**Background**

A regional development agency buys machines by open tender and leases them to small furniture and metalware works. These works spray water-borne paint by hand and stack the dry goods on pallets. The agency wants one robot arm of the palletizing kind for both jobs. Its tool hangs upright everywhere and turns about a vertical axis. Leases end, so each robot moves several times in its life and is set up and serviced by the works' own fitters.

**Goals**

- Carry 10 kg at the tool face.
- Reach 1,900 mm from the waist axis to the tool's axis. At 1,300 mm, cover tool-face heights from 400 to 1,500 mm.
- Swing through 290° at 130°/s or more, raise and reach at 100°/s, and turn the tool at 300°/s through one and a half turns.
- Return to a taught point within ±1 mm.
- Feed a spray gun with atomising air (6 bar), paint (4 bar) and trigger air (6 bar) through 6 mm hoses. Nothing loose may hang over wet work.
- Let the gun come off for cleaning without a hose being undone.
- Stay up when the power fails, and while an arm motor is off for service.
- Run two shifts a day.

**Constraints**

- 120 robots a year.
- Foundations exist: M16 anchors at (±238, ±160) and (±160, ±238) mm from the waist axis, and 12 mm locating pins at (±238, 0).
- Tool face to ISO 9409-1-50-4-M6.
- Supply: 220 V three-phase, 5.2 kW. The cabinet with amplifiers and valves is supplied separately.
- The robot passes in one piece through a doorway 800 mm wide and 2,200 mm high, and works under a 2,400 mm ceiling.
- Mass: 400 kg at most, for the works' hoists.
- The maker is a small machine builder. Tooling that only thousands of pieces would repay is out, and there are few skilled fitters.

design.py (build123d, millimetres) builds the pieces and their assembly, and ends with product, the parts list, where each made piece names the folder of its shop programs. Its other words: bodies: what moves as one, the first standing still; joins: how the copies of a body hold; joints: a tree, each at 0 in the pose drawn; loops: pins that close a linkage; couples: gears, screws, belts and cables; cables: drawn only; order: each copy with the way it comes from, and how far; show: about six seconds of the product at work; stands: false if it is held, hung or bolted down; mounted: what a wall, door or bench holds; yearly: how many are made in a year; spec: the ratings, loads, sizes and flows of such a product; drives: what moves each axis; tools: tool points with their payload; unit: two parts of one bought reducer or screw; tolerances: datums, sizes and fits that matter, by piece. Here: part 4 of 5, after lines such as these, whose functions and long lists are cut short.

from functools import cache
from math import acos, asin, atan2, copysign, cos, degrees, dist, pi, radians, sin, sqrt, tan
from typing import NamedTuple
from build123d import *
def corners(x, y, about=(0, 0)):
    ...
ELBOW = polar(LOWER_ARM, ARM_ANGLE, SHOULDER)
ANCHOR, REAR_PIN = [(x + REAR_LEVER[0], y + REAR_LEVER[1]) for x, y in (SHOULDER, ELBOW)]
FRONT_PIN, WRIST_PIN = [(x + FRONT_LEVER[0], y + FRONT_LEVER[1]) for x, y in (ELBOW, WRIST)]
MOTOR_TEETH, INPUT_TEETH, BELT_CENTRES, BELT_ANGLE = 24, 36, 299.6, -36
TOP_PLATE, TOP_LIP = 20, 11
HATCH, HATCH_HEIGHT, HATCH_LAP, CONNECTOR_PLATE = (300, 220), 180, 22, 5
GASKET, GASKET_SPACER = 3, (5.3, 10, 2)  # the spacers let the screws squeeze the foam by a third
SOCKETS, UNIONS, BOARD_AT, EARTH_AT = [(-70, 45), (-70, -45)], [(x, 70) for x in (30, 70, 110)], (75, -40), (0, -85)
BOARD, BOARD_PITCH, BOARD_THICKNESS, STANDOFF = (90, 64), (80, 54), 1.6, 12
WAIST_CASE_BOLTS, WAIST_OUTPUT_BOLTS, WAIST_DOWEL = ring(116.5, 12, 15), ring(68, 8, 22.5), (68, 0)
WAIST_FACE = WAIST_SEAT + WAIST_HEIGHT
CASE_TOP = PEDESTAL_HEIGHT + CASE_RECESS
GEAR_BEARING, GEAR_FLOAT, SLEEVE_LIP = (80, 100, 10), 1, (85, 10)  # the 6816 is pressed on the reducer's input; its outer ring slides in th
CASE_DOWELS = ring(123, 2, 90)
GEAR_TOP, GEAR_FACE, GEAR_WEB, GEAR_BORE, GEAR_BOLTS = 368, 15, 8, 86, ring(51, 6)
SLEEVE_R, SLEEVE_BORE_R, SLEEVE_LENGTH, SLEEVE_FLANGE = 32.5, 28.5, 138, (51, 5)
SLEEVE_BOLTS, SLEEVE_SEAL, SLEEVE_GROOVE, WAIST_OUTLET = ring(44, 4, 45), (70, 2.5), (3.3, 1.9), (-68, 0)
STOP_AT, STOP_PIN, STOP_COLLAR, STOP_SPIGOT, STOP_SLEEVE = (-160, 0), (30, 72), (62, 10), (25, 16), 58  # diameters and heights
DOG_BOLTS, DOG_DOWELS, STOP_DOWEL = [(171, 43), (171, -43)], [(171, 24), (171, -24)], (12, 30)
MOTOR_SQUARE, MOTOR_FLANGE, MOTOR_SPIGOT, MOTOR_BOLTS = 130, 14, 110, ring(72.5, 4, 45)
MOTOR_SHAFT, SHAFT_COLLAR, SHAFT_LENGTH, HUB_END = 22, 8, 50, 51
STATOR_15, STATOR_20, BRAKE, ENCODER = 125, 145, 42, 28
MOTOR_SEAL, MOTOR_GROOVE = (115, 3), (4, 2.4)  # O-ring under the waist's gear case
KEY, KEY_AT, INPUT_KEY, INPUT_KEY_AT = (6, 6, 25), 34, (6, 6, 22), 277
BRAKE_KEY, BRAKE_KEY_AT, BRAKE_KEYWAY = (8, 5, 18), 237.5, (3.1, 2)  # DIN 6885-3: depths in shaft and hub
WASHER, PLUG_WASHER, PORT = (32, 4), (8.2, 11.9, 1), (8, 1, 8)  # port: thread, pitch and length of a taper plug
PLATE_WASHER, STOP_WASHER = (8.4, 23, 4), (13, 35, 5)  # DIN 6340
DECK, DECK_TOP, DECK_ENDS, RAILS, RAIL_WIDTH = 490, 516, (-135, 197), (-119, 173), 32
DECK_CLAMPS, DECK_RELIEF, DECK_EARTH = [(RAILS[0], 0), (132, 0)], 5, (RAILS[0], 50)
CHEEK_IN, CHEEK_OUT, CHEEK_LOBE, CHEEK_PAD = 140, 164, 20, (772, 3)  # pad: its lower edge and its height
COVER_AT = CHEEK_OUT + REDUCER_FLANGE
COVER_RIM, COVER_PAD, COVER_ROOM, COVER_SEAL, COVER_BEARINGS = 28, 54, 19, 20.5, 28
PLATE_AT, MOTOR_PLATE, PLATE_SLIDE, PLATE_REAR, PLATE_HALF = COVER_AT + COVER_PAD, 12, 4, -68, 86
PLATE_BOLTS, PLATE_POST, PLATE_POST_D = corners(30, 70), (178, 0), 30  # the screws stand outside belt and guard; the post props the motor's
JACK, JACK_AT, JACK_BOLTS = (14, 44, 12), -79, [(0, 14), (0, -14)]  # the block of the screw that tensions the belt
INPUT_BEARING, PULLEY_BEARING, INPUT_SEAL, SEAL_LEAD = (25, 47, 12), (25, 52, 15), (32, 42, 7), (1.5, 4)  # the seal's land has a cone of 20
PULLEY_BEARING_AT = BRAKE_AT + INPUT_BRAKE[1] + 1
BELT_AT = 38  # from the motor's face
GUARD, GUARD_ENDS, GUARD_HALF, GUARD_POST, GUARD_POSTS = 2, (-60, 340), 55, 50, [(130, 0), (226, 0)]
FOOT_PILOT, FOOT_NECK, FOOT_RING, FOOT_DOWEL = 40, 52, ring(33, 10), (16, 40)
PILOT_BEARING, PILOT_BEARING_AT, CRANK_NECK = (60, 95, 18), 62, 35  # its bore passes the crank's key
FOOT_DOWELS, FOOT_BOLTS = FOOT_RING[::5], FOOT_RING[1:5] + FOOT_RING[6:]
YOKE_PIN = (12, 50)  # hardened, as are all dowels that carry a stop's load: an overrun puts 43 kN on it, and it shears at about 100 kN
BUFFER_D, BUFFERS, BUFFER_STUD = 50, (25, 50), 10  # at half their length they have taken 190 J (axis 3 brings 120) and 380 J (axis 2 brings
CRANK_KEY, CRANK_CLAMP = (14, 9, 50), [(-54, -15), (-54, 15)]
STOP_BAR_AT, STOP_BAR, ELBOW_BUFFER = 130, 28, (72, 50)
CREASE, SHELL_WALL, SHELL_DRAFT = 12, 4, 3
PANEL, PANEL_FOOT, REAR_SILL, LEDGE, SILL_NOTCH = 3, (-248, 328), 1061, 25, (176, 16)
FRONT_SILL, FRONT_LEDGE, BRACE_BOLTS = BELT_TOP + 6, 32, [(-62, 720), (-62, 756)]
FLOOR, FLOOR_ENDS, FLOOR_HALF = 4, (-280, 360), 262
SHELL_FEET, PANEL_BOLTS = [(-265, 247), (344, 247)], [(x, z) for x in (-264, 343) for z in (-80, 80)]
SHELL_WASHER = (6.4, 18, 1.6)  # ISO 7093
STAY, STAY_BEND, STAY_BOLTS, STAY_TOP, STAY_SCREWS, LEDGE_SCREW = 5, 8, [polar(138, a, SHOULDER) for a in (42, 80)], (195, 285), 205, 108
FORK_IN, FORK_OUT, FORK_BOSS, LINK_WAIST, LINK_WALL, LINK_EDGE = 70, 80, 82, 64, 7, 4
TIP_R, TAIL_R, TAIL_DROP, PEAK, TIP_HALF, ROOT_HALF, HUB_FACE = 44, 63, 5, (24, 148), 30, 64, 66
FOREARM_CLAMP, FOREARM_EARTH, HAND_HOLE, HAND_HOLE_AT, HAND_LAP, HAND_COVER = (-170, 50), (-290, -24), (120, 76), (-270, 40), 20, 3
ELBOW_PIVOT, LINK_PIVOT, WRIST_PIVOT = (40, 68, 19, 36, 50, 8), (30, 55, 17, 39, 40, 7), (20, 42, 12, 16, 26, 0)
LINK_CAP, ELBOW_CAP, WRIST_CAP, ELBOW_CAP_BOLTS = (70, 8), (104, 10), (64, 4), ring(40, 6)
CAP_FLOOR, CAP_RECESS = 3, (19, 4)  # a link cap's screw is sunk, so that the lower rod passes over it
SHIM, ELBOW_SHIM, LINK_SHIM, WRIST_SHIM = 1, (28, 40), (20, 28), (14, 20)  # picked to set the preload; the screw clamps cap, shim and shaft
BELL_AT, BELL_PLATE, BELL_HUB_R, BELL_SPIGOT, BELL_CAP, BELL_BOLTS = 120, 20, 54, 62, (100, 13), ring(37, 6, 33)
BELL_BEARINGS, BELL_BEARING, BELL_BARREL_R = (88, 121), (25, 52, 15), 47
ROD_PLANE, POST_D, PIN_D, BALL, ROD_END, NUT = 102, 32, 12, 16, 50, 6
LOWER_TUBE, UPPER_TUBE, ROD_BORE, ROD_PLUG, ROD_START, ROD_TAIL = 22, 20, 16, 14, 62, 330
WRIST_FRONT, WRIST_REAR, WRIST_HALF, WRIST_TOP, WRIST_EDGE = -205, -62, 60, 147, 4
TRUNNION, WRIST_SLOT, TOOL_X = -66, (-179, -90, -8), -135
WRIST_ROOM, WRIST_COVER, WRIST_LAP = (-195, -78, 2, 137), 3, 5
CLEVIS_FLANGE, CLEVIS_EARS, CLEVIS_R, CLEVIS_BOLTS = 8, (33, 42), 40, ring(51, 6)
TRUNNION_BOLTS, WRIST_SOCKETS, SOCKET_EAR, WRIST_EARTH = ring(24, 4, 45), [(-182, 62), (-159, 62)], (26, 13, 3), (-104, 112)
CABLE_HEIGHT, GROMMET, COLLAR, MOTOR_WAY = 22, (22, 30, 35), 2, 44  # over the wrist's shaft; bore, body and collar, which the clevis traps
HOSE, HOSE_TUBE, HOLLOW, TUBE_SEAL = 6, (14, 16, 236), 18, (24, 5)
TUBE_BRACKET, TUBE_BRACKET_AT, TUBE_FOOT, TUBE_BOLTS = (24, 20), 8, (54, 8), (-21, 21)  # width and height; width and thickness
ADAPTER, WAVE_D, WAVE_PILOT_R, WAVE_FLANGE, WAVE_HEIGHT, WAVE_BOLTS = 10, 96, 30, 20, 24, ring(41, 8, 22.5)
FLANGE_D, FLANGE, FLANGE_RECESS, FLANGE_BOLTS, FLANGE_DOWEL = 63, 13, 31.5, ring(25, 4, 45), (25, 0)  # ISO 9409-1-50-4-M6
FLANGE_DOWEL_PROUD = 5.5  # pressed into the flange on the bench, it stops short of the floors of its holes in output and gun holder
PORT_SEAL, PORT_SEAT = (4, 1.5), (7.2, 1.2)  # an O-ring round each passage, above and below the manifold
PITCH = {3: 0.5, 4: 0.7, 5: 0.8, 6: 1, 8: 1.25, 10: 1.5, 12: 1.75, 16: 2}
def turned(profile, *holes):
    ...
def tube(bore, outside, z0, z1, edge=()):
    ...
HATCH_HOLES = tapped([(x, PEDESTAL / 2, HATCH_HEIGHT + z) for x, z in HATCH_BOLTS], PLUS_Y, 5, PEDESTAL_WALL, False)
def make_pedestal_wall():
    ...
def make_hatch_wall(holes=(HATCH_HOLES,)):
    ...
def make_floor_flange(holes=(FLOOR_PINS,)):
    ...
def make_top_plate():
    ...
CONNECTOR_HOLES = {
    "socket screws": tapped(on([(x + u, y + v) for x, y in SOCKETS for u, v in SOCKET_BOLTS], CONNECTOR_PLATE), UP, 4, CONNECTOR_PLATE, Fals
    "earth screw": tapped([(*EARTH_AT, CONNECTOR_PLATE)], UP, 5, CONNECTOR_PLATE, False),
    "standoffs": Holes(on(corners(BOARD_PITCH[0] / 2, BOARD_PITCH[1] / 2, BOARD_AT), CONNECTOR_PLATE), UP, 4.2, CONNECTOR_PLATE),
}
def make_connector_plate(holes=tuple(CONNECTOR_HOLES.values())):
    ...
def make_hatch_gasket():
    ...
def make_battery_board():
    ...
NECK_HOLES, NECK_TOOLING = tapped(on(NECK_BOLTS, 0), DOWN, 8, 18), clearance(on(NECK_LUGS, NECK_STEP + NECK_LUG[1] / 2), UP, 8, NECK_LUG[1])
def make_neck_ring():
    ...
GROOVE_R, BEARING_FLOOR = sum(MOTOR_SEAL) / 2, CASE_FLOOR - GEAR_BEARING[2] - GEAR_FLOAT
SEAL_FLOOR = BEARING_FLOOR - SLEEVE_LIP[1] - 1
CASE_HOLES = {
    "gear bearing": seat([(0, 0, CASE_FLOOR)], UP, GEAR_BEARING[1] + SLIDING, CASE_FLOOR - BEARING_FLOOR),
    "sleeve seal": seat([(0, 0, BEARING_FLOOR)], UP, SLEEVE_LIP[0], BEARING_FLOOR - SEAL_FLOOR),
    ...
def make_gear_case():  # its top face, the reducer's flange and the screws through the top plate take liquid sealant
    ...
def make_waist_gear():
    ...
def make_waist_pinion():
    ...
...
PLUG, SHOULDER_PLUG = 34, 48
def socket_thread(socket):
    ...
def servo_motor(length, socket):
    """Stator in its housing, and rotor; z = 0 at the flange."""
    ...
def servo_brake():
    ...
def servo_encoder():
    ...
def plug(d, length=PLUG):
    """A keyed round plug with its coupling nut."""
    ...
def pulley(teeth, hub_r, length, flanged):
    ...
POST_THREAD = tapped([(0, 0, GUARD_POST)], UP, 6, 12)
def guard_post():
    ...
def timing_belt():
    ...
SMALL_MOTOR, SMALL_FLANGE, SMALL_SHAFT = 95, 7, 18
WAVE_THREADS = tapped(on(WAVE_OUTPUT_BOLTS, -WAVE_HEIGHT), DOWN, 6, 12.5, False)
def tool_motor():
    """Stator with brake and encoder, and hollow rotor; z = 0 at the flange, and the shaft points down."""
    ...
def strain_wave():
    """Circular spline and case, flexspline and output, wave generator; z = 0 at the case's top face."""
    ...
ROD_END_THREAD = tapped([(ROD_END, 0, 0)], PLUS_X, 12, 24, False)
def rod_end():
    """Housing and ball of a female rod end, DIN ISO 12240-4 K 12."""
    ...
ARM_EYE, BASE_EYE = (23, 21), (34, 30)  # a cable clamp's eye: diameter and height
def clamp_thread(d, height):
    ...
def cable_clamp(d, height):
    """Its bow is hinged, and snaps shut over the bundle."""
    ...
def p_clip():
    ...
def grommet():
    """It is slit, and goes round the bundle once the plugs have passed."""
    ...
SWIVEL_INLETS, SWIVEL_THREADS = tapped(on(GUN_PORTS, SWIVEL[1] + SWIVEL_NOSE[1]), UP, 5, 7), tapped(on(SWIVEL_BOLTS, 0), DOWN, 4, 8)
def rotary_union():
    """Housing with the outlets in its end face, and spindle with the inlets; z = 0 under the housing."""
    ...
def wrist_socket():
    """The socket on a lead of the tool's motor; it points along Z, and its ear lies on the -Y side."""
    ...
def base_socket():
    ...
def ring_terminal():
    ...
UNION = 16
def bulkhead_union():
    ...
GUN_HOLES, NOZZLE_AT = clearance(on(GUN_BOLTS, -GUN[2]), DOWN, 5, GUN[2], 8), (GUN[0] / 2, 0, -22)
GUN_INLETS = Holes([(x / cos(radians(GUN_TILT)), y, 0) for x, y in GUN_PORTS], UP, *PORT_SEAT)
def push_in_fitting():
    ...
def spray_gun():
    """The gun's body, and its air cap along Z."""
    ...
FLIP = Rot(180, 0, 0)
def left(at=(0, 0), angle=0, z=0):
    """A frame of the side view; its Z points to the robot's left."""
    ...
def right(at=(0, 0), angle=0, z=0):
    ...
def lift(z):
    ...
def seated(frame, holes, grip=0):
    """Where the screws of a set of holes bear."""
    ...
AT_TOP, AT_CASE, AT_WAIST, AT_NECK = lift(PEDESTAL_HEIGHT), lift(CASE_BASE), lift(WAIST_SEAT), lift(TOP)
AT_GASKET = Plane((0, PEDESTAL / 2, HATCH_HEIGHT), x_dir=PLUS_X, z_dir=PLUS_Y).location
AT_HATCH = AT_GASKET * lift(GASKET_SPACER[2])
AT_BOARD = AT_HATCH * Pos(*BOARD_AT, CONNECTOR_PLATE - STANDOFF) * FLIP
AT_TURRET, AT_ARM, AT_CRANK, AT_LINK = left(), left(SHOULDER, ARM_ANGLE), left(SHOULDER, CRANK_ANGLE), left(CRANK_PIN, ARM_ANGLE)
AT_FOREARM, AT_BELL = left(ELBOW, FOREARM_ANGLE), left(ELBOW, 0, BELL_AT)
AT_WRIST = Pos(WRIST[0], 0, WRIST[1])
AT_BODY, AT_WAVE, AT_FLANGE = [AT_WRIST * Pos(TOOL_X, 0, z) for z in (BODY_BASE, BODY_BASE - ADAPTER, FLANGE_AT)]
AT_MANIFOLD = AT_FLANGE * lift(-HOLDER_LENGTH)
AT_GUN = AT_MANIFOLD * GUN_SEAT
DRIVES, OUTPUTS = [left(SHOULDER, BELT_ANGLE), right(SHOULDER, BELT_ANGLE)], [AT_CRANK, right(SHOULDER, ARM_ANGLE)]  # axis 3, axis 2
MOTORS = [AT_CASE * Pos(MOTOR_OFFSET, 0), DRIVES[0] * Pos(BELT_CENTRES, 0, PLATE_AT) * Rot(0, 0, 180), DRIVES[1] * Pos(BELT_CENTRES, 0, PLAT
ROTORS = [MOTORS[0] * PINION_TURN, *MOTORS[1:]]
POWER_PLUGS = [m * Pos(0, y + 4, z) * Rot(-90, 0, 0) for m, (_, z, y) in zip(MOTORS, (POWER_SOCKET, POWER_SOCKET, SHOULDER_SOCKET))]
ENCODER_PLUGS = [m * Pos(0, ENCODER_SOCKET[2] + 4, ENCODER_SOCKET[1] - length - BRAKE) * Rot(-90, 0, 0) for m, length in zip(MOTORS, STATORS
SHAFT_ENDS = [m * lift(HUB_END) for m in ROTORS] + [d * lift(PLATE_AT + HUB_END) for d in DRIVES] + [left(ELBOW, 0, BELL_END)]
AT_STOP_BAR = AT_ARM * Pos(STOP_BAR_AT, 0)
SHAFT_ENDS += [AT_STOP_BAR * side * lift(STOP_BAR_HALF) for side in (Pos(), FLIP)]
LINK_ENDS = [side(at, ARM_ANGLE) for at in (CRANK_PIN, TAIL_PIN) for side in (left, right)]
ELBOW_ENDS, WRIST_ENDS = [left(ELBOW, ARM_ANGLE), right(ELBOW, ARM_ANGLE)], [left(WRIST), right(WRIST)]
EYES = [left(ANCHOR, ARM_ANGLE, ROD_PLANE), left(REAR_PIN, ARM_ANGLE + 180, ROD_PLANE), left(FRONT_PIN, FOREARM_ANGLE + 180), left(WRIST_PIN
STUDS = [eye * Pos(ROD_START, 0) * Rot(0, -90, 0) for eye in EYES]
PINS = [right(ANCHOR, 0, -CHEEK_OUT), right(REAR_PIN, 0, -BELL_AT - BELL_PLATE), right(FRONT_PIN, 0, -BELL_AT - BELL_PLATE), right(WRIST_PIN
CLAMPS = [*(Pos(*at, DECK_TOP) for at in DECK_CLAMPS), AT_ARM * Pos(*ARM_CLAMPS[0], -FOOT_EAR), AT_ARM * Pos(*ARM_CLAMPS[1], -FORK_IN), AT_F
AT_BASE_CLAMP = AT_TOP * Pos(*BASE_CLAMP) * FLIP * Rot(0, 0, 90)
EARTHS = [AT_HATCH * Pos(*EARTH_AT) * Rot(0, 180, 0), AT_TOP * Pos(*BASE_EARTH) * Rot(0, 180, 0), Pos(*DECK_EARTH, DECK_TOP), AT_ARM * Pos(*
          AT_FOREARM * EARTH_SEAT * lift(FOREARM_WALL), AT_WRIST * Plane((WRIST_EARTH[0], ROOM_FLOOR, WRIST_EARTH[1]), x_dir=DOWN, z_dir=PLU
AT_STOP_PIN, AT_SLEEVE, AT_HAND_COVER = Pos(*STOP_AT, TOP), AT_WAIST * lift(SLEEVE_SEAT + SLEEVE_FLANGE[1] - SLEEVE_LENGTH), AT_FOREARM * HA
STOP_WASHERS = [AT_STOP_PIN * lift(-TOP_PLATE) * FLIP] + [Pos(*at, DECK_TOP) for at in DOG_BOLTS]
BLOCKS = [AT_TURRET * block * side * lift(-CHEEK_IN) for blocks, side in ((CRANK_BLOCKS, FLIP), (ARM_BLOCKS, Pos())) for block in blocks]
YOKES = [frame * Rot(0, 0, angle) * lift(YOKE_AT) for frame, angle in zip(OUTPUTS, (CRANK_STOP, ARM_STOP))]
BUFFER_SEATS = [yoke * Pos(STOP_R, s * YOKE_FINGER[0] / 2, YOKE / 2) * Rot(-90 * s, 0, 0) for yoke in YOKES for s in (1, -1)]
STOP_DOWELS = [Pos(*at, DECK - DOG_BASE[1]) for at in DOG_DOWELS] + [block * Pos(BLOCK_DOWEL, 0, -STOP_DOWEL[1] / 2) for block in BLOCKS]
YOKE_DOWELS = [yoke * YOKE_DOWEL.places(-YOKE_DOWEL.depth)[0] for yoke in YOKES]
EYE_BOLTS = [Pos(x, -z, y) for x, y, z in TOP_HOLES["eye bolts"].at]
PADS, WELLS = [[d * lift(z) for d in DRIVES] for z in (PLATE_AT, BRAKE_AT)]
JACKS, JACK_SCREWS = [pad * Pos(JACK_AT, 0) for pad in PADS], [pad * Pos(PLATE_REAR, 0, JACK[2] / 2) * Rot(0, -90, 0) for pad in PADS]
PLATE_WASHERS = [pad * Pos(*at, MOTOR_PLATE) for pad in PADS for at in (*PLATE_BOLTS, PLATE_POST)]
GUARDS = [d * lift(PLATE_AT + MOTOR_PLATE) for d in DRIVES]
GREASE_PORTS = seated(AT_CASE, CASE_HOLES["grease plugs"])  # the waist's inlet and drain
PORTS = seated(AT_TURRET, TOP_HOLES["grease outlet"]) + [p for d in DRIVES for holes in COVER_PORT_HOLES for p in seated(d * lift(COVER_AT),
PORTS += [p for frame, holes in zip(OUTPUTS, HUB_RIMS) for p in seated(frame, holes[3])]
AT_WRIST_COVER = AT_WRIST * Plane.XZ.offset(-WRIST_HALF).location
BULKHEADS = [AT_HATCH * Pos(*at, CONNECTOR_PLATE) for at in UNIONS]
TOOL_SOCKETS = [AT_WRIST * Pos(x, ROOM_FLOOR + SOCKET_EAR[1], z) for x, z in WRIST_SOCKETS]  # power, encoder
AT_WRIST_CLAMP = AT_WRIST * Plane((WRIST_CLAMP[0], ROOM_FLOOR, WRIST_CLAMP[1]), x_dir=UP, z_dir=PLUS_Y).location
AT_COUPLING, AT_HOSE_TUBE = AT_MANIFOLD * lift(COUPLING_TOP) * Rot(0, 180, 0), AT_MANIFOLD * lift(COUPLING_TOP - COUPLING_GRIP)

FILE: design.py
AT_TUBE_BRACKET, FITTINGS = AT_WRIST * Pos(TOOL_X, 0, TUBE_BRACKET_AT), seated(AT_MANIFOLD, SWIVEL_INLETS)
PORT_RINGS = seated(AT_MANIFOLD, MANIFOLD_HOLES["O-ring seats"], -PORT_SEAT[1] / 2) + seated(AT_GUN, GUN_INLETS, -PORT_SEAT[1] / 2)
SHELL_SCREWS = [place for s in (1, -1) for holes in shell_holes(s) for place in seated(AT_TURRET, holes)]
SHELL_NUTS = [place * lift(-SHELL_WALL - sheet) * FLIP for place, sheet in zip(SHELL_SCREWS, [FLOOR, FLOOR, STAY, STAY] * 2)]
PANEL_SCREWS = [Pos(x, -z, DECK) for x, z in PANEL_BOLTS[:2]] + [Pos(x, -z, FLOOR_UNDER - PANEL) * FLIP for x, z in PANEL_BOLTS[2:]] + [Pos(x, -z, REAR_SILL) for x, z in LEDGE_BOLTS]
PANEL_SCREWS += [Pos(x, -z, FRONT_SILL) for x, z in SILL_BOLTS]
PANEL_NUTS = [place * lift(-PANEL - sheet) * FLIP for place, sheet in zip(PANEL_SCREWS, [FLOOR] * 4 + [STAY] * 4)]

# Each kind of screw: standard, thread, length, and where each one bears
# Cap screws are class 12.9 and button heads 10.9; all that turn or move with the arm, the pins' nuts and the buffers take medium threadlocker
SCREWS = {
    "Neck screw": ("ISO4762", 8, 35, seated(AT_NECK, NECK_HOLES, TOP_PLATE)),
    "Waist case screw": ("ISO4762", 10, 45, seated(AT_WAIST, WAIST_CASE_HOLES)),
    "Waist gear screw": ("ISO4762", 6, 16, seated(AT_WAIST, WAIST_INPUT_THREADS, GEAR_WEB)),
    "Gear case screw": ("ISO4762", 8, 60, seated(AT_CASE, CASE_HOLES["case screws"])),
    "Waist motor screw": ("ISO4762", 8, 30, seated(AT_CASE, CASE_HOLES["motor screws"], MOTOR_FLANGE)),
    "Turret screw": ("ISO4762", 12, 45, seated(AT_TURRET, SPOT_FACES, -SPOT_FACES.depth)),
    "Grease plug": ("ISO4762", 8, 16, [port * lift(PLUG_WASHER[2]) for port in GREASE_PORTS]),
    "Sleeve screw": ("ISO4762", 5, 12, seated(AT_SLEEVE, SLEEVE_HOLES)),
    "Stop pin screw": ("ISO4762", 12, 25, [STOP_WASHERS[0] * lift(STOP_WASHER[2])]),
    "Dog screw": ("ISO4762", 12, 45, [washer * lift(STOP_WASHER[2]) for washer in STOP_WASHERS[1:]]),
    "Block screw": ("ISO4762", 16, 50, [p for holes in CHEEK_HOLES for p in seated(AT_TURRET, holes["block screws"])]),
    "Yoke screw": ("ISO4762", 10, 35, [p for yoke in YOKES for holes in YOKE_HOLES for p in seated(yoke, holes)]),
    "Floor screw": ("ISO7380", 8, 16, seated(AT_TURRET, DECK_HOLES["floor screws"], FLOOR)),
    "Output screw": ("ISO4762", 10, 25, [p for frame in OUTPUTS for p in seated(frame, OUTPUT_HOLES)]),
    "Reducer screw": ("ISO4762", 8, 65, [p for d in DRIVES for p in seated(d * lift(COVER_AT), COVER_HOLES["reducer screws"])]),
    "Plate screw": ("ISO4762", 8, 30, [pad * Pos(*at, MOTOR_PLATE + PLATE_WASHER[2]) for pad in PADS for at in PLATE_BOLTS]),
    "Post screw": ("ISO4762", 8, 110, [pad * Pos(*PLATE_POST, MOTOR_PLATE + PLATE_WASHER[2]) for pad in PADS]),

    "Jack block screw": ("ISO4762", 6, 25, [p for jack in JACKS for p in seated(jack, JACK_HOLES[0])]),
    "Jack screw": ("ISO4017", 6, 35, [tip * lift(35) for tip in JACK_SCREWS]),
    "Brake screw": ("ISO4762", 4, 25, [p for well in WELLS for p in seated(well, BRAKE_HOLES)]),
    "Bearing cap screw": ("ISO4762", 5, 16, [p for well in WELLS for p in seated(well, BEARING_CAP_HOLES["screws"])]),
    "Guard screw": ("ISO7380", 6, 10, [guard * Pos(*at, GUARD_POST + GUARD) for guard in GUARDS for at in GUARD_POSTS]),
    "Arm motor screw": ("ISO4762", 8, 25, [m * Pos(*at, -MOTOR_FLANGE) * FLIP for m in MOTORS[1:] for at in MOTOR_BOLTS]),
    "Shaft end screw": ("ISO7380", 8, 20, [end * lift(WASHER[1]) for end in SHAFT_ENDS]),
    "Foot screw": ("ISO4762", 10, 40, seated(AT_ARM, ARM_HOLES["hub screws"])),
    "Crank clamp screw": ("ISO4762", 12, 50, seated(AT_CRANK, CRANK_HOLES["clamp screws"])),
    "Link cap screw": ("ISO7380", 10, 25, [end * lift(FORK_BOSS + LINK_CAP[1] - CAP_RECESS[1]) for end in LINK_ENDS]),
    "Fixed cap screw": ("ISO4762", 5, 12, [p for end in LINK_ENDS[1::2] for p in seated(end * lift(FORK_BOSS), FIXED_CAP_HOLES)]),
    "Forearm cover screw": ("ISO7380", 5, 10, seated(AT_FOREARM, FOREARM_HOLES["cover screws"], HAND_COVER)),
    "Elbow screw": ("ISO7380", 10, 30, [ELBOW_ENDS[1] * lift(FORK_BOSS + ELBOW_CAP[1])]),
    "Elbow cap screw": ("ISO4762", 6, 16, seated(ELBOW_ENDS[1] * lift(FORK_BOSS), ELBOW_CAP_HOLES)),
    "Bell cap screw": ("ISO4762", 6, 40, seated(AT_BELL * lift(BELL_PLATE), BELL_CAP_HOLES)),
    "Wrist cap screw": ("ISO4762", 8, 20, [end * lift(CLEVIS_EARS[1] + WRIST_CAP[1]) for end in WRIST_ENDS]),
    "Clevis screw": ("ISO4762", 6, 16, seated(AT_WRIST, CLEVIS_HOLES["screws"]) + seated(AT_WRIST, BRACKET_HOLES["screws"])),
    "Body screw": ("ISO4762", 6, 25, seated(AT_WRIST, HOUSING_HOLES["body screws"])),
    "Wrist cover screw": ("ISO7380", 4, 12, seated(AT_WRIST, HOUSING_HOLES["cover screws"], WRIST_COVER)),
    "Tool motor screw": ("ISO4762", 4, 16, seated(AT_WAVE, ADAPTER_HOLES["motor screws"], SMALL_FLANGE)),
    "Strain wave screw": ("ISO4762", 5, 40, seated(AT_BODY, BODY_HOLES["reducer screws"], ADAPTER + WAVE_FLANGE)),
    "Flange screw": ("ISO4762", 6, 16, seated(AT_FLANGE, FLANGE_HOLES["output screws"])),
    "Holder screw": ("ISO4762", 6, 50, seated(AT_FLANGE, HOLDER_HOLES["flange screws"])),
    "Manifold screw": ("ISO4762", 5, 12, seated(AT_MANIFOLD, MANIFOLD_HOLES["holder screws"])),
    "Gun screw": ("ISO4762", 5, 40, seated(AT_GUN, GUN_HOLES)),
    "Union screw": ("ISO4762", 4, 10, seated(AT_MANIFOLD, MANIFOLD_HOLES["union screws"])),
    "Tube bracket screw": ("ISO4762", 5, 20, seated(AT_TUBE_BRACKET, TUBE_BRACKET_HOLES["screws"])),
    "Tube screw": ("ISO4026", 4, 4, seated(AT_TUBE_BRACKET, TUBE_BRACKET_HOLES["set screw"])),
    "Coupling screw": ("ISO4026", 4, 4, [p for holes in COUPLING_HOLES for p in seated(AT_COUPLING, holes)]),
    "Deck clamp screw": ("ISO4762", 6, 35, [CLAMPS[0] * lift(DECK - DECK_TOP) * FLIP]),
    "Long clamp screw": ("ISO4762", 6, 30, [AT_BASE_CLAMP * lift(-TOP_PLATE) * FLIP, CLAMPS[1] * lift(DECK + DECK_RELIEF - DECK_TOP) * FLIP]),
    "Foot clamp screw": ("ISO7380", 6, 20, seated(AT_ARM, ARM_HOLES["cable clamps"])[:1]),
    "Arm clamp screw": ("ISO7380", 6, 16, seated(AT_ARM, ARM_HOLES["cable clamps"])[1:] + seated(AT_FOREARM, FOREARM_HOLES["cable clamp"])),
    "Stay screw": ("ISO7380", 8, 16, [p for holes in CHEEK_HOLES for p in seated(AT_TURRET, holes["stay screws"], STAY)]),
    "Brace screw": ("ISO7380", 8, 16, [p for holes in CHEEK_HOLES for p in (place * lift(-CHEEK - STAY) * FLIP for place in seated(AT_TURRET, holes["brace screws"]))]),
    "Shell screw": ("ISO7380", 6, 16, [place * lift(SHELL_WASHER[2]) for place in SHELL_SCREWS]),
    "Panel screw": ("ISO7380", 5, 10, PANEL_SCREWS),
    "Hatch screw": ("ISO7380", 5, 12, seated(Pos(), HATCH_HOLES, GASKET_SPACER[2] + CONNECTOR_PLATE)),
    "Socket screw": ("ISO4762", 4, 10, seated(AT_HATCH, CONNECTOR_HOLES["socket screws"], 5)),
    "Wrist socket screw": ("ISO4762", 4, 10, seated(AT_WRIST, HOUSING_HOLES["socket screws"], SOCKET_EAR[2])),
    "Wrist clamp screw": ("ISO4762", 4, 10, seated(AT_WRIST, HOUSING_HOLES["clamp screw"], SOCKET_EAR[2])),
    "Earth screw": ("ISO4762", 5, 6, [EARTHS[0] * lift(1)]),
    "Bond screw": ("ISO4762", 5, 10, [earth * lift(1) for earth in EARTHS[1:]]),
    "Board screw": ("ISO4762", 3, 6, [AT_BOARD * Pos(*at, BOARD_THICKNESS) for at in corners(BOARD_PITCH[0] / 2, BOARD_PITCH[1] / 2)]),
}


def screws(name):
    piece = screw(*SCREWS[name][:3])
    return [place * piece for place in SCREWS[name][3]]


def each(places, piece, offset=Pos()):
    return [place * offset * piece for place in places]


if __name__ == "__main__":
    waist_case, waist_output, waist_input = waist_reducer()
    reducer_case, reducer_output, reducer_input = arm_reducer()
    (stator_15, rotor_15), (stator_20, rotor_20) = servo_motor(STATOR_15, POWER_SOCKET), servo_motor(STATOR_20, SHOULDER_SOCKET)
    brake, encoder = servo_brake(), servo_encoder()
    tool_stator, tool_rotor = tool_motor()
    wave_case, wave_output, wave_generator = strain_wave()
    gear_bearing, pilot_bearing = ball_bearing(*GEAR_BEARING, floats=True), ball_bearing(*PILOT_BEARING)
    input_bearing, pulley_bearing = ball_bearing(*INPUT_BEARING), ball_bearing(*PULLEY_BEARING, floats=True)
    bell_bearing, wrist_bearing = ball_bearing(*BELL_BEARING), ball_bearing(*WRIST_PIVOT[:3])
    elbow_bearing, link_bearing = taper_bearing(*ELBOW_PIVOT), taper_bearing(*LINK_PIVOT)
    rod_eye, rod_ball = rod_end()
    gun, air_cap = spray_gun()
    brake_body, brake_hub = input_brake()
    union_housing, union_spindle = rotary_union()
    bell_bearings = [left(ELBOW, 0, z) for z in BELL_BEARINGS]
    jam_nut, on_stud = nut(12, 18, NUT), lift(ROD_START - ROD_END - NUT) * Rot(0, 0, 30)

    assembly = Compound(children=[
        Pos(0, 0, 0) * make_floor_flange(),  # Floor flange-1
        Rot(0, 0, 180) * make_pedestal_wall(),  # Pedestal wall-1
        Pos(0, 0, 0) * make_hatch_wall(),  # Hatch wall-1
        AT_TOP * make_top_plate(),  # Top plate-1
        AT_NECK * make_neck_ring(),  # Neck ring-1
        AT_STOP_PIN * make_stop_pin(),  # Stop pin-1
        AT_STOP_PIN * lift(STOP_COLLAR[1]) * buffer_sleeve(STOP_PIN[0], STOP_SLEEVE, STOP_PIN[1] - STOP_COLLAR[1]),  # Waist buffer-1
        *each(STOP_WASHERS, turned(tube(*STOP_WASHER[:2], 0, STOP_WASHER[2]))),  # Stop washer
        AT_GASKET * make_hatch_gasket(),  # Hatch gasket-1
        *each(seated(Pos(), HATCH_HOLES), turned(tube(*GASKET_SPACER[:2], 0, GASKET_SPACER[2]))),  # Gasket spacer
        AT_HATCH * make_connector_plate(),  # Connector plate-1
        *each([AT_HATCH * Pos(*at, CONNECTOR_PLATE) for at in SOCKETS], base_socket()),  # Base socket
        *each(BULKHEADS, bulkhead_union()),  # Bulkhead union
        *each(BULKHEADS, nut(14, 17, 4), lift(-CONNECTOR_PLATE - 4)),  # Union nut
        *each(seated(AT_HATCH, CONNECTOR_HOLES["standoffs"]), turned(tube(3, 4.2, 0, STANDOFF)), FLIP),  # Standoff
        *each(EARTHS, ring_terminal()),  # Earth lug
        AT_BASE_CLAMP * cable_clamp(*BASE_EYE),  # Base clamp-1
        AT_BOARD * make_battery_board(),  # Battery board-1

        AT_WAIST * waist_case,  # Waist reducer case-1
        AT_WAIST * waist_output,  # Waist reducer output-1
        AT_WAIST * waist_input,  # Waist reducer input-1
        lift(GEAR_TOP - GEAR_FACE) * make_waist_gear(),  # Waist gear-1
        AT_CASE * make_gear_case(),  # Gear case-1
        *each([Pos(*at, CASE_TOP - 10) for at in CASE_DOWELS], dowel(8, 20)),  # Case dowel
        AT_CASE * lift(BEARING_FLOOR + GEAR_FLOAT) * gear_bearing[0],  # Gear bearing inner-1
        AT_CASE * lift(BEARING_FLOOR + GEAR_FLOAT) * gear_bearing[1],  # Gear bearing outer-1
        AT_CASE * lift(SEAL_FLOOR + SLEEVE_LIP[1]) * FLIP * lip_seal(2 * SLEEVE_R, *SLEEVE_LIP),  # Sleeve seal-1
        MOTORS[0] * lift(MOTOR_GROOVE[1] / 2) * o_ring(*MOTOR_SEAL),  # Motor O-ring-1
        *each(GREASE_PORTS, turned(tube(*PLUG_WASHER[:2], 0, PLUG_WASHER[2]))),  # Plug washer
        ROTORS[0] * lift(SHAFT_COLLAR) * make_waist_pinion(),  # Waist pinion-1
        AT_SLEEVE * make_cable_sleeve(),  # Cable sleeve-1
        AT_WAIST * lift(SLEEVE_SEAT - SLEEVE_GROOVE[1] / 2) * o_ring(*SLEEVE_SEAL),  # Sleeve O-ring-1
        *each(PORTS, taper_plug()),  # Port plug
        Pos(*WAIST_DOWEL, WAIST_FACE - 12) * dowel(10, 24),  # Turret dowel-1

        *each(MOTORS[:2], stator_15),  # Servo stator
        *each(ROTORS[:2], rotor_15),  # Servo rotor
        *each(MOTORS[:2], brake, lift(-STATOR_15)),  # Servo brake
        *each(MOTORS[:2], encoder, lift(-STATOR_15 - BRAKE)),  # Servo encoder
        MOTORS[2] * stator_20,  # Shoulder stator-1
        ROTORS[2] * rotor_20,  # Shoulder rotor-1
        MOTORS[2] * lift(-STATOR_20) * brake,  # Shoulder brake-1
        MOTORS[2] * lift(-STATOR_20 - BRAKE) * encoder,  # Shoulder encoder-1
        *each(POWER_PLUGS[:2], plug(POWER_SOCKET[0])),  # Power plug
        POWER_PLUGS[2] * plug(SHOULDER_SOCKET[0], SHOULDER_PLUG),  # Shoulder plug-1
        *each(ENCODER_PLUGS, plug(ENCODER_SOCKET[0])),  # Encoder plug
        *each(ROTORS, key(*KEY), Pos(KEY_FLOOR, 0, KEY_AT)),  # Shaft key
        *each(DRIVES, key(*INPUT_KEY), Pos(KEY_FLOOR, 0, INPUT_KEY_AT)),  # Input key
        *each(DRIVES, key(*BRAKE_KEY), Pos(BRAKE_KEY_FLOOR, 0, BRAKE_KEY_AT)),  # Brake key
        *each(SHAFT_ENDS, make_end_washer()),  # End washer

        AT_TURRET * make_turret(),  # Turret-1
        *each(EYE_BOLTS, eye_bolt()),  # Eye bolt
        lift(DECK) * make_stop_dog(),  # Stop dog-1
        *each(BLOCKS, make_stop_block()),  # Stop block
        *each(STOP_DOWELS, hardened_dowel(*STOP_DOWEL)),  # Stop dowel
        *each(BUFFER_SEATS[:2], buffer(BUFFERS[0])),  # Buffer
        *each(BUFFER_SEATS[2:], buffer(BUFFERS[1])),  # Long buffer
        *each(YOKES, make_stop_yoke()),  # Stop yoke
        *each(YOKE_DOWELS, hardened_dowel(*YOKE_PIN)),  # Yoke dowel
        *each(CLAMPS, cable_clamp(*ARM_EYE)),  # Cable clamp
        *each(DRIVES, reducer_case),  # Arm reducer case
        *each(OUTPUTS, reducer_output),  # Arm reducer output
        *each(DRIVES, reducer_input),  # Arm reducer input
        *each(DRIVES, o_ring(185, 3), lift(O_RING_AT)),  # Cover O-ring
        *each(DRIVES, make_reducer_cover(), lift(COVER_AT)),  # Reducer cover
        *each(DRIVES, lip_seal(*INPUT_SEAL), lift(COVER_AT + COVER_SEAL)),  # Input seal
        *each(DRIVES, input_bearing[0], lift(COVER_AT + COVER_BEARINGS)),  # Input bearing inner
        *each(DRIVES, input_bearing[1], lift(COVER_AT + COVER_BEARINGS)),  # Input bearing outer
        *each(WELLS, brake_body),  # Input brake
        *each(WELLS, brake_hub),  # Input brake hub
        *each(WELLS, make_bearing_cap()),  # Bearing cap
        *each(DRIVES, pulley_bearing[0], lift(PULLEY_BEARING_AT)),  # Pulley bearing inner
        *each(DRIVES, pulley_bearing[1], lift(PULLEY_BEARING_AT)),  # Pulley bearing outer
        *each(PADS, make_motor_plate()),  # Motor plate
        *each(DRIVES, make_plate_post(), Pos(*PLATE_POST, CHEEK_OUT)),  # Plate post
        *each(PLATE_WASHERS, turned(tube(*PLATE_WASHER[:2], 0, PLATE_WASHER[2]))),  # Plate washer
        *each(JACKS, make_jack_block()),  # Jack block
        *each(JACK_SCREWS, nut(6, 10, 5.2), lift(PLATE_REAR - JACK_AT + JACK[0] / 2)),  # Jack nut
        *each(DRIVES, pulley(INPUT_TEETH, 15.5, PLATE_AT + HUB_END - PULLEY_AT, False), lift(PULLEY_AT)),  # Input pulley
        *each(MOTORS[1:], pulley(MOTOR_TEETH, 20, HUB_END - SHAFT_COLLAR, True), lift(SHAFT_COLLAR)),  # Motor pulley
        *each(DRIVES, timing_belt(), lift(PLATE_AT + BELT_AT)),  # Belt
        *each([guard * Pos(*at) for guard in GUARDS for at in GUARD_POSTS], guard_post()),  # Guard post
        *each(GUARDS, make_belt_guard()),  # Belt guard
        OUTPUTS[1] * make_arm_hub(),  # Arm hub-1
        *each([OUTPUTS[1] * Pos(*at, FORK_BOSS - FOOT_DOWEL[1] / 2) for at in FOOT_DOWELS], hardened_dowel(*FOOT_DOWEL)),  # Foot dowel
        AT_CRANK * make_crank_shaft(),  # Crank shaft-1
        AT_CRANK * lift(PILOT_BEARING_AT) * pilot_bearing[0],  # Pilot bearing inner-1
        AT_CRANK * lift(PILOT_BEARING_AT) * pilot_bearing[1],  # Pilot bearing outer-1
        AT_CRANK * Pos(CRANK_KEY_FLOOR, 0) * key(*CRANK_KEY),  # Crank key-1

        AT_CRANK * make_crank(),  # Crank-1

        AT_ARM * make_lower_arm(),  # Lower arm-1
        AT_STOP_BAR * make_stop_bar(),  # Stop bar-1
        AT_STOP_BAR * lift(-ELBOW_BUFFER[1] / 2) * buffer_sleeve(STOP_BAR, *ELBOW_BUFFER),  # Elbow buffer-1
        AT_LINK * make_rear_link(),  # Rear link-1
        AT_FOREARM * make_forearm(),  # Forearm-1
        AT_HAND_COVER * make_forearm_cover(),  # Forearm cover-1
        ELBOW_ENDS[0] * make_elbow_shaft(),  # Elbow shaft-1
        ELBOW_ENDS[1] * lift(FORK_BOSS) * make_elbow_cap(),  # Elbow cap-1
        ELBOW_ENDS[1] * lift(LINK_HALF) * turned(tube(*ELBOW_SHIM, 0, SHIM)),  # Elbow shim-1
        *each(ELBOW_ENDS, elbow_bearing[0], lift(ELBOW_PIVOT[3])),  # Elbow bearing cone
        *each(ELBOW_ENDS, elbow_bearing[1], lift(ELBOW_PIVOT[3])),  # Elbow bearing cup
        *each(ELBOW_ENDS, lip_seal(ELBOW_PIVOT[4], ELBOW_PIVOT[1], ELBOW_PIVOT[5]), lift(HUB_FACE - 1 - ELBOW_PIVOT[5])),  # Elbow seal
        *each(LINK_ENDS[::2], make_link_shaft()),  # Link shaft
        *each(LINK_ENDS, turned(tube(*LINK_SHIM, 0, SHIM)), lift(LINK_HALF)),  # Link shim
        *each(LINK_ENDS[::2], make_link_cap(), lift(FORK_BOSS)),  # Link cap
        *each(LINK_ENDS[1::2], make_fixed_cap(), lift(FORK_BOSS)),  # Fixed cap
        *each(LINK_ENDS, link_bearing[0], lift(LINK_PIVOT[3])),  # Link bearing cone
        *each(LINK_ENDS, link_bearing[1], lift(LINK_PIVOT[3])),  # Link bearing cup
        *each(LINK_ENDS, lip_seal(LINK_PIVOT[4], LINK_PIVOT[1], LINK_PIVOT[5]), lift(HUB_FACE - 1 - LINK_PIVOT[5])),  # Link seal

        AT_BELL * make_bell_crank(),  # Bell crank-1
        AT_BELL * make_bell_hub(),  # Bell hub-1
        AT_BELL * lift(BELL_PLATE) * make_bell_cap(),  # Bell cap-1
        AT_BELL * lift(BELL_SHOULDERS[0]) * make_bell_spacer(),  # Bell spacer-1
        *each(bell_bearings, bell_bearing[0]),  # Bell bearing inner
        *each(bell_bearings, bell_bearing[1]),  # Bell bearing outer
        right(FRONT_PIN, 0, -BALL / 2) * make_rod_post(),  # Rod post-1
        left(REAR_PIN, 0, ROD_PLANE + BALL / 2) * make_rod_spacer(),  # Rod spacer-1
        PINS[0] * make_anchor_pin(),  # Anchor pin-1
        PINS[1] * make_rear_pin(),  # Rear pin-1
        PINS[2] * make_front_pin(),  # Front pin-1
        PINS[3] * make_wrist_pin(),  # Wrist pin-1
        *each(EYES, nut(10, 16, 5), lift(-BALL / 2 - 5)),  # Pin nut
        *each(EYES[1:3], rod_eye),  # Rod end
        *each(EYES[1:3], rod_ball),  # Rod end ball
        *each(STUDS[1:3], jam_nut, on_stud),  # Jam nut
        *each(STUDS[1:3], make_rod_plug()),  # Rod plug
        *each(EYES[::3], rod_eye),  # Left rod end
        *each(EYES[::3], rod_ball),  # Left rod end ball
        *each(STUDS[::3], jam_nut, on_stud),  # Left jam nut
        STUDS[0] * make_rod_tail(),  # Rod tail-1
        STUDS[3] * make_left_plug(),  # Left plug-1
        STUDS[1] * lift(-ROD_PLUG - LOWER_ROD) * make_lower_rod(),  # Lower rod-1
        STUDS[2] * lift(-ROD_PLUG - UPPER_ROD) * make_upper_rod(),  # Upper rod-1

        AT_WRIST * make_wrist_housing(),  # Wrist housing-1
        AT_WRIST_COVER * make_wrist_cover(),  # Wrist cover-1
        AT_WRIST * make_wrist_clevis(),  # Wrist clevis-1
        AT_WRIST * Pos(WRIST_REAR, 0, CABLE_HEIGHT) * Rot(0, 90, 0) * grommet(),  # Grommet-1
        *each(TOOL_SOCKETS, wrist_socket()),  # Wrist socket
        *each(TOOL_SOCKETS, plug(ENCODER_SOCKET[0]), lift(4)),  # Wrist plug
        AT_WRIST_CLAMP * p_clip(),  # Wrist clamp-1
        AT_WRIST * make_rod_bracket(),  # Rod bracket-1
        WRIST_ENDS[0] * make_wrist_shaft(),  # Wrist shaft-1
        *each(WRIST_ENDS, turned(tube(*WRIST_SHIM, 0, SHIM)), lift(WRIST_SHAFT_HALF)),  # Wrist shim
        *each(WRIST_ENDS, make_wrist_cap(), lift(CLEVIS_EARS[1])),  # Wrist cap
        *each(WRIST_ENDS, wrist_bearing[0], lift(WRIST_PIVOT[3])),  # Wrist bearing inner
        *each(WRIST_ENDS, wrist_bearing[1], lift(WRIST_PIVOT[3])),  # Wrist bearing outer
        AT_BODY * make_wrist_body(),  # Wrist body-1
        AT_WRIST * Pos(WRIST_FRONT, 0, TRUNNION) * Rot(0, 90, 0) * dowel(10, 36),  # Body dowel-1
        AT_WAVE * make_motor_adapter(),  # Motor adapter-1
        AT_BODY * tool_stator,  # Tool stator-1
        AT_BODY * tool_rotor,  # Tool rotor-1
        AT_WAVE * wave_case,  # Strain wave case-1
        AT_WAVE * wave_output,  # Strain wave output-1
        AT_WAVE * wave_generator,  # Wave generator-1
        AT_FLANGE * make_tool_flange(),  # Tool flange-1
        AT_FLANGE * Pos(*FLANGE_DOWEL, FLANGE + FLANGE_DOWEL_PROUD - 26) * dowel(6, 26),  # Flange dowel-1
        AT_FLANGE * lift(TUBE_SEAL_AT) * FLIP * lip_seal(HOSE_TUBE[1], *TUBE_SEAL),  # Tube seal-1
        AT_TUBE_BRACKET * make_tube_bracket(),  # Tube bracket-1
        AT_HOSE_TUBE * make_hose_tube(),  # Hose tube-1
        AT_COUPLING * make_union_coupling(),  # Union coupling-1
        AT_MANIFOLD * union_housing,  # Rotary union-1
        AT_MANIFOLD * union_spindle,  # Union spindle-1
        *each(FITTINGS, push_in_fitting()),  # Union fitting
        AT_FLANGE * make_gun_holder(),  # Gun holder-1
        AT_MANIFOLD * make_gun_manifold(),  # Gun manifold-1
        *each(PORT_RINGS, o_ring(*PORT_SEAL)),  # Port O-ring
        AT_GUN * gun,  # Spray gun-1
        AT_GUN * Pos(*NOZZLE_AT) * Rot(0, 90, 0) * air_cap,  # Air cap-1

        AT_TURRET * make_shell_floor(),  # Shell floor-1
        AT_TURRET * make_left_stay(),  # Left stay-1
        AT_TURRET * make_right_stay(),  # Right stay-1
        AT_TURRET * make_left_brace(),  # Left brace-1
        AT_TURRET * make_right_brace(),  # Right brace-1
        AT_TURRET * make_front_panel(),  # Front panel-1
        AT_TURRET * make_rear_panel(),  # Rear panel-1
        AT_TURRET * make_left_shell(),  # Left shell-1
        AT_TURRET * make_right_shell(),  # Right shell-1
        *each(SHELL_SCREWS, turned(tube(*SHELL_WASHER[:2], 0, SHELL_WASHER[2]))),  # Shell washer
        *each(SHELL_NUTS, clinch_nut(6)),  # Shell nut
        *each(PANEL_NUTS, clinch_nut(5)),  # Panel nut

        *screws("Neck screw"),  # Neck screw
        *screws("Waist case screw"),  # Waist case screw
        *screws("Waist gear screw"),  # Waist gear screw
        *screws("Gear case screw"),  # Gear case screw
        *screws("Waist motor screw"),  # Waist motor screw
        *screws("Turret screw"),  # Turret screw
        *screws("Grease plug"),  # Grease plug
        *screws("Sleeve screw"),  # Sleeve screw
        *screws("Stop pin screw"),  # Stop pin screw
        *screws("Dog screw"),  # Dog screw
        *screws("Block screw"),  # Block screw
        *screws("Yoke screw"),  # Yoke screw
        *screws("Floor screw"),  # Floor screw
        *screws("Output screw"),  # Output screw
        *screws("Reducer screw"),  # Reducer screw
        *screws("Plate screw"),  # Plate screw
        *screws("Post screw"),  # Post screw
        *screws("Jack block screw"),  # Jack block screw
        *screws("Jack screw"),  # Jack screw
        *screws("Brake screw"),  # Brake screw
        *screws("Bearing cap screw"),  # Bearing cap screw
        *screws("Guard screw"),  # Guard screw
        *screws("Arm motor screw"),  # Arm motor screw
        *screws("Shaft end screw"),  # Shaft end screw
        *screws("Foot screw"),  # Foot screw
        *screws("Crank clamp screw"),  # Crank clamp screw
        *screws("Link cap screw"),  # Link cap screw
        *screws("Fixed cap screw"),  # Fixed cap screw
        *screws("Forearm cover screw"),  # Forearm cover screw
        *screws("Elbow screw"),  # Elbow screw
        *screws("Elbow cap screw"),  # Elbow cap screw
        *screws("Bell cap screw"),  # Bell cap screw
        *screws("Wrist cap screw"),  # Wrist cap screw
        *screws("Clevis screw"),  # Clevis screw
        *screws("Body screw"),  # Body screw
        *screws("Wrist cover screw"),  # Wrist cover screw
        *screws("Tool motor screw"),  # Tool motor screw
        *screws("Strain wave screw"),  # Strain wave screw
        *screws("Flange screw"),  # Flange screw
        *screws("Holder screw"),  # Holder screw
        *screws("Manifold screw"),  # Manifold screw
        *screws("Gun screw"),  # Gun screw
        *screws("Union screw"),  # Union screw
        *screws("Tube bracket screw"),  # Tube bracket screw
        *screws("Tube screw"),  # Tube screw
        *screws("Coupling screw"),  # Coupling screw
        *screws("Deck clamp screw"),  # Deck clamp screw
        *screws("Long clamp screw"),  # Long clamp screw
        *screws("Foot clamp screw"),  # Foot clamp screw
        *screws("Arm clamp screw"),  # Arm clamp screw
        *screws("Stay screw"),  # Stay screw
        *screws("Brace screw"),  # Brace screw
        *screws("Shell screw"),  # Shell screw
        *screws("Panel screw"),  # Panel screw
        *screws("Hatch screw"),  # Hatch screw
        *screws("Socket screw"),  # Socket screw
        *screws("Wrist socket screw"),  # Wrist socket screw
        *screws("Wrist clamp screw"),  # Wrist clamp screw
        *screws("Earth screw"),  # Earth screw
        *screws("Bond screw"),  # Bond screw
        *screws("Board screw"),  # Board screw
    ])


# ---------------------------------------------------------------- Product
BLUE, WHITE, NAVY, BLACK = "#3a3cb0 paint", "#e6e1da paint", "#22245c paint", "black paint"
S235, C45, CRMO, DUCTILE = "mild steel S235", "steel C45", "alloy steel 42CrMo4", "ductile iron"  # 42CrMo4 is bought quenched and tempered, about 30 HRC
A356, BILLET, SHEET = "aluminium A356", "aluminium 6061-T6", "aluminium 5052-H32"  # the foundry heat-treats A356 to T6 before machining


def threads(*sets):
    return [{"male": False, "d": h.d, "pitch": h.pitch, "from": list(p), "to": list(Vector(p) - Vector(h.out) * h.depth)} for h in sets for p in h.at]


def thread(male, d, z0, z1, pitch=None):
    return [{"male": male, "d": d, "pitch": pitch or PITCH[d], "from": [0, 0, z0], "to": [0, 0, z1]}]


def bought(name, grams, finish="steel", material="steel", **more):
    return {"bought": name, "grams": grams, "finish": finish, "material": material, **more}


def rubber(name, grams):
    return bought(name, grams, "black rubber", "rubber NBR")


MADE = {
    "Floor flange": (S235, BLUE), "Pedestal wall": (S235, BLUE), "Hatch wall": (S235, BLUE), "Top plate": (S235, BLUE), "Neck ring": (A356, BLUE),
    "Connector plate": (S235, BLUE), "Battery board": ("FR4", "green"), "Gear case": (BILLET, "aluminium"), "Waist gear": (CRMO, "steel"), "Waist pinion": (CRMO, "steel"),
    "Cable sleeve": (C45, "steel"), "End washer": (S235, "zinc steel"), "Stop dog": (CRMO, "blackened steel"), "Turret": (DUCTILE, NAVY), "Reducer cover": (BILLET, "aluminium"),
    "Motor plate": (S235, BLACK), "Arm hub": (C45, "blackened steel"), "Crank shaft": (CRMO, "blackened steel"), "Crank": (DUCTILE, "dark grey paint"),
    "Lower arm": (DUCTILE, WHITE), "Rear link": (A356, WHITE), "Forearm": (A356, WHITE), "Elbow shaft": (CRMO, "steel"), "Elbow cap": (C45, BLUE), "Link shaft": (CRMO, "steel"), "Link cap": (C45, BLUE),
    "Bell crank": (BILLET, BLUE), "Bell hub": (BILLET, BLUE), "Bell cap": (BILLET, BLUE), "Bell spacer": (C45, "steel"), "Rod post": (C45, BLUE), "Rod spacer": (C45, BLUE),
    "Anchor pin": (CRMO, "zinc steel"), "Rear pin": (CRMO, "zinc steel"), "Front pin": (CRMO, "zinc steel"), "Wrist pin": (CRMO, "zinc steel"),
    "Rod tail": (S235, "light grey paint"), "Rod plug": (S235, BLUE), "Lower rod": (S235, BLUE), "Upper rod": (S235, BLUE),
    "Wrist housing": (BILLET, WHITE), "Wrist cover": (SHEET, WHITE), "Wrist clevis": (BILLET, WHITE), "Rod bracket": (BILLET, "aluminium"), "Wrist shaft": (CRMO, "steel"), "Wrist cap": (C45, "zinc steel"),
    "Wrist body": (BILLET, WHITE), "Motor adapter": (BILLET, "aluminium"), "Tool flange": (C45, "zinc steel"), "Gun holder": (BILLET, BLACK),
    "Shell floor": (SHEET, BLACK), "Left stay": (SHEET, BLACK), "Right stay": (SHEET, BLACK), "Front panel": (SHEET, WHITE), "Rear panel": (SHEET, WHITE),
    "Left shell": ("ABS", WHITE), "Right shell": ("ABS", WHITE), "Left brace": (SHEET, BLACK), "Right brace": (SHEET, BLACK), "Belt guard": (SHEET, BLACK),
    "Stop yoke": (C45, "blackened steel"), "Left plug": (S235, BLUE), "Hose tube": ("stainless steel 304", "steel"), "Hatch gasket": ("foam", "black foam"),  # closed-cell EPDM
    "Stop pin": ("structural steel S355", "zinc steel"), "Stop block": (C45, "blackened steel"), "Stop bar": (CRMO, "steel"), "Plate post": (BILLET, "aluminium"), "Jack block": (S235, "zinc steel"),
    "Fixed cap": (C45, BLUE), "Forearm cover": (SHEET, WHITE), "Union coupling": (BILLET, "aluminium"),
    "Bearing cap": (BILLET, "aluminium"), "Tube bracket": (BILLET, "aluminium"), "Gun manifold": ("stainless steel 316", "steel"),
}
pieces = {name: {"folder": name.lower().replace(" ", "_"), "material": material, "finish": finish} for name, (material, finish) in MADE.items()}
for name in ("Left shell", "Right shell", "Front panel", "Rear panel"):
    pieces[name]["inside"] = "#2b2b2b paint"
pieces["Front pin"]["threads"], pieces["Rod post"]["threads"] = thread(True, 10, BELL_PLATE, BELL_PLATE - 3 + POST_STUD), threads(POST_HOLE)

WAIST_UNIT = "hollow cycloidal reducer, RV-100C class, 36.75:1, 980 N m, with main bearings, seals and centre gear"
ARM_UNIT = "cycloidal reducer, RV-80E class, 101:1, 784 N m, with main bearings, output seal and input gear"
WAVE_UNIT = "hollow strain wave reducer unit, size 20, 50:1, 25 N m, with crossed-roller bearing and seal"
SERVO = "AC servo motor 220 V {}, 3000 rpm, IP65, with shaft seal, 24 V brake of {} N m, 17-bit absolute encoder and thermistor"
SERVO_15, SERVO_20, SERVO_02 = SERVO.format("1.5 kW 4.8 N m", 8), SERVO.format("2 kW 6.4 N m", 8), "hollow-shaft " + SERVO.format("200 W 0.64 N m", 1.3)
GUN_UNIT, ROD_END_UNIT = "automatic air spray gun, 1.3 mm nozzle, with needle valve and three O-ring ports for a manifold", "rod end DIN ISO 12240-4 K 12, female M12"
LEFT_ROD_END = ROD_END_UNIT + ", left-hand"
BRAKE_UNIT, SWIVEL_UNIT = "slim spring-applied holding brake 24 V 17 W, 12 N m, bore 25 with keyway", "rotary union with three passages, M5 inlets and face outlets, 10 bar, stainless with PTFE seals"
pieces |= {
    "Waist reducer case": bought(WAIST_UNIT, 8500), "Waist reducer output": bought(WAIST_UNIT, 9800, threads=threads(WAIST_OUTPUT_THREADS, SLEEVE_THREADS)),
    "Waist reducer input": bought(WAIST_UNIT, 1200, threads=threads(WAIST_INPUT_THREADS)),
    "Arm reducer case": bought(ARM_UNIT, 4700), "Arm reducer output": bought(ARM_UNIT, 8000, threads=threads(ARM_OUTPUT_THREADS)), "Arm reducer input": bought(ARM_UNIT, 400, threads=threads(INPUT_THREAD)),
    "Strain wave case": bought(WAVE_UNIT, 600), "Strain wave output": bought(WAVE_UNIT, 250, threads=threads(WAVE_THREADS)), "Wave generator": bought(WAVE_UNIT, 130),
    "Servo stator": bought(SERVO_15, 4400, BLACK, threads=socket_thread(POWER_SOCKET)), "Servo rotor": bought(SERVO_15, 1700, threads=threads(MOTOR_THREAD)),
    "Servo brake": bought(SERVO_15, 1300, "dark grey paint"), "Servo encoder": bought(SERVO_15, 200, "red plastic", threads=socket_thread(ENCODER_SOCKET)),
    "Shoulder stator": bought(SERVO_20, 5300, BLACK, threads=socket_thread(SHOULDER_SOCKET)), "Shoulder rotor": bought(SERVO_20, 2100, threads=threads(MOTOR_THREAD)),
    "Shoulder brake": bought(SERVO_20, 1300, "dark grey paint"), "Shoulder encoder": bought(SERVO_20, 200, "red plastic", threads=socket_thread(ENCODER_SOCKET)),
    "Tool stator": bought(SERVO_02, 950, BLACK), "Tool rotor": bought(SERVO_02, 200),
    "Power plug": bought("keyed power plug M23, 8 poles, 28 A", 90, "nickel", "brass", threads=thread(False, POWER_SOCKET[0], 0, 10, 1)),
    "Shoulder plug": bought("keyed power plug M40, 8 poles, 70 A", 260, "nickel", "brass", threads=thread(False, SHOULDER_SOCKET[0], 0, 10, 1)),
    "Input brake": bought(BRAKE_UNIT, 620, "dark grey paint"), "Input brake hub": bought(BRAKE_UNIT, 110),
    "Rotary union": bought(SWIVEL_UNIT, 160, "steel", "stainless steel 316", threads=threads(SWIVEL_THREADS)),
    "Union spindle": bought(SWIVEL_UNIT, 105, "steel", "stainless steel 316", threads=threads(SWIVEL_INLETS)),
    "Encoder plug": bought("keyed signal plug M17, 12 poles", 45, "nickel", "brass", threads=thread(False, ENCODER_SOCKET[0], 0, 10, 1)),
    "Base socket": bought("heavy-duty connector, bulkhead housing size 16 B with keyed modular insert, 40 A", 260, "grey paint", "aluminium"),
    "Bulkhead union": bought("push-in bulkhead union M14x1 for 6 mm hose", 25, "nickel", "stainless steel 316", threads=thread(True, 14, 0, -UNION, 1)),
    "Union nut": bought("lock nut M14x1", 4, "nickel", "stainless steel 316", threads=thread(False, 14, 0, 4, 1)),
    "Union fitting": bought("push-in fitting M5 for 6 mm hose, with sealing ring and inside hexagon", 5, "steel", "stainless steel 316", threads=thread(True, 5, 0, -5)),
    "Wrist socket": bought("keyed lead socket M17 with mounting ear", 30, "nickel", "brass", threads=thread(True, ENCODER_SOCKET[0], 4, 14, 1)),
    "Wrist plug": bought("keyed plug M17, one coding for power and one for signals", 45, "nickel", "brass", threads=thread(False, ENCODER_SOCKET[0], 0, 10, 1)),
    "Earth lug": bought("toothed ring terminal M5 for two 2.5 mm2 leads", 1.2, "tin", "copper"), "Grommet": rubber("slit cable grommet with collar, bore 22, for a hole of 30", 5),
    "Gasket spacer": bought("spacer ring 5.3x10x2", 0.9, "zinc steel"), "Plug washer": bought("sealing washer DIN 7603 A 8x12", 0.5, "copper", "copper"),
    "Guard post": bought("hexagon spacer M6x50, male and female", 31, "zinc steel", threads=threads(POST_THREAD) + thread(True, 6, 0, -MOTOR_PLATE)),
    **{f"{name} shim": bought(f"shim ring DIN 988 {d}x{outside}", grams) for name, (d, outside), grams in (("Elbow", ELBOW_SHIM, 5), ("Link", LINK_SHIM, 2.4), ("Wrist", WRIST_SHIM, 1.3))},
    "Left jam nut": bought("thin nut ISO 4035 M12, left-hand", 8, "zinc steel", threads=thread(False, 12, 0, NUT)),
    **{f"{name} dowel": bought(f"hardened dowel pin ISO 8734 A {d}x{length}, 550 to 650 HV", grams)
       for name, (d, length), grams in (("Stop", STOP_DOWEL, 26), ("Yoke", YOKE_PIN, 44), ("Foot", FOOT_DOWEL, 63))},
    "Standoff": {"bought": "STANDOFF M3x12"}, "Shell nut": {"bought": "CLINCH M6"}, "Panel nut": {"bought": "CLINCH M5"},
    "Shell washer": bought("wide washer ISO 7093 M6", 2.8, "zinc steel"), "Pin nut": {"bought": "ISO4035 M10"}, "Jam nut": {"bought": "ISO4035 M12"},
    "Case dowel": {"bought": "ISO2338 8x20"}, "Turret dowel": {"bought": "ISO2338 10x24"}, "Body dowel": {"bought": "ISO2338 10x36"}, "Flange dowel": {"bought": "ISO2338 6x26"},
    "Shaft key": bought("parallel key DIN 6885 A 6x6x25", 7), "Input key": bought("parallel key DIN 6885 A 6x6x22", 6), "Crank key": bought("parallel key DIN 6885 A 14x9x50", 46),
    "Brake key": bought("low parallel key DIN 6885-3 A 8x5x18", 5),
    "Gear bearing inner": bought("ball bearing 6816, 80x100x10", 60), "Gear bearing outer": bought("ball bearing 6816, 80x100x10", 90),
    "Pilot bearing inner": bought("sealed ball bearing 6012-2RS, 60x95x18", 165), "Pilot bearing outer": bought("sealed ball bearing 6012-2RS, 60x95x18", 255),
    "Pulley bearing inner": bought("sealed ball bearing 6205-2RSL, 25x52x15", 40), "Pulley bearing outer": bought("sealed ball bearing 6205-2RSL, 25x52x15", 90),
    **{f"{name} bearing {ring_name}": {"bought": f"BEARING {number}"} for name, number in (("Input", 6005), ("Bell", 6205), ("Wrist", 6004)) for ring_name in ("inner", "outer")},
    "Elbow bearing cone": bought("taper roller bearing 32008, 40x68x19", 180), "Elbow bearing cup": bought("taper roller bearing 32008, 40x68x19", 90),
    "Link bearing cone": bought("taper roller bearing 32006, 30x55x17", 115), "Link bearing cup": bought("taper roller bearing 32006, 30x55x17", 55),
    "Sleeve seal": rubber("lip seal DIN 3760 65x85x10", 35), "Input seal": rubber("lip seal DIN 3760 32x42x7", 8), "Tube seal": rubber("lip seal DIN 3760 16x24x5", 3),
    "Elbow seal": rubber("lip seal DIN 3760 50x68x8", 22), "Link seal": rubber("lip seal DIN 3760 40x55x7", 14),
    "Cover O-ring": {"bought": "ORING 185x3", "material": "rubber NBR"}, "Motor O-ring": {"bought": "ORING 115x3", "material": "rubber NBR"},
    "Sleeve O-ring": {"bought": "ORING 70x2.5", "material": "rubber NBR"}, "Port O-ring": {"bought": "ORING 4x1.5", "material": "rubber FKM"}, "Jack nut": {"bought": "ISO4032 M6"},
    "Port plug": bought("taper plug DIN 906 M8x1", 2, "zinc steel", threads=thread(True, PORT[0], 0, -PORT[2], PORT[1])),
    "Eye bolt": bought("lifting eye bolt DIN 580 M12, 340 kg", 170, "zinc steel", threads=thread(True, 12, 0, -EYE_STUD)),
    "Plate washer": bought("hardened washer DIN 6340 8.4x23x4", 11, "blackened steel"), "Stop washer": bought("hardened washer DIN 6340 13x35x5", 32, "blackened steel"),
    "Input pulley": bought("timing pulley HTD 36-8M-20 without flanges, bore 22 with keyway", 450, "aluminium", "aluminium"),
    "Motor pulley": bought("timing pulley HTD 24-8M-20, bore 22 with keyway", 210, "aluminium", "aluminium"),
    "Belt": bought("timing belt HTD 840-8M-20", 95, "black rubber", "rubber CR"),
    **{name: bought(f"polyurethane stop buffer {BUFFER_D}x{length}, 90 Shore A, on a steel foot with M10 stud", grams, "orange plastic", "TPU", threads=thread(True, 10, 0, -BUFFER_STUD))
       for name, length, grams in zip(("Buffer", "Long buffer"), BUFFERS, (95, 155))},
    "Waist buffer": bought("polyurethane buffer sleeve 58x30x62, 90 Shore A", 140, "orange plastic", "TPU"),
    "Elbow buffer": bought("polyurethane buffer sleeve 72x28x50, 90 Shore A", 205, "orange plastic", "TPU"),
    "Cable clamp": bought("hinged, cushioned cable clamp 23 mm with M6 insert", 14, "black plastic", "PA6", threads=threads(clamp_thread(*ARM_EYE))),
    "Base clamp": bought("hinged, cushioned cable clamp 34 mm with M6 insert", 22, "black plastic", "PA6", threads=threads(clamp_thread(*BASE_EYE))),
    "Wrist clamp": bought("cable clamp, P-clip 13 mm for M4", 2, "black plastic", "PA6"),
    "Left rod end": bought(LEFT_ROD_END, 90, "zinc steel", threads=threads(ROD_END_THREAD)), "Left rod end ball": bought(LEFT_ROD_END, 25),
    "Rod end": bought(ROD_END_UNIT, 90, "zinc steel", threads=threads(ROD_END_THREAD)), "Rod end ball": bought(ROD_END_UNIT, 25),
    "Spray gun": bought(GUN_UNIT, 450, "grey paint", "stainless steel 304"), "Air cap": bought(GUN_UNIT, 50, BLACK, "aluminium"),
    **{name: {"bought": f"{standard} M{m}x{length}"} for name, (standard, m, length, _) in SCREWS.items()},
}
for name in ("Link cap", "Fixed cap", "Forearm cover", "Elbow", "Elbow cap", "Bell cap", "Wrist cap", "Clevis", "Body", "Wrist cover", "Strain wave", "Arm clamp", "Shell", "Panel", "Hatch", "Socket", "Earth", "Bond"):
    pieces[f"{name} screw"]["finish"] = "zinc steel"


def c(name, *numbers):
    """Copies of a piece by number; all of them for a screw, else the first."""
    return [f"{name}-{k}" for k in numbers or range(1, len(SCREWS[name][3]) + 1 if name in SCREWS else 2)]


def half(name, k):
    """The screws of the left (1) or right (2) arm drive."""
    count = len(SCREWS[name][3]) // 2
    return c(name, *range((k - 1) * count + 1, k * count + 1))


def of(names, *numbers):
    return [copy for name in names.split(", ") for copy in c(name, *numbers)]
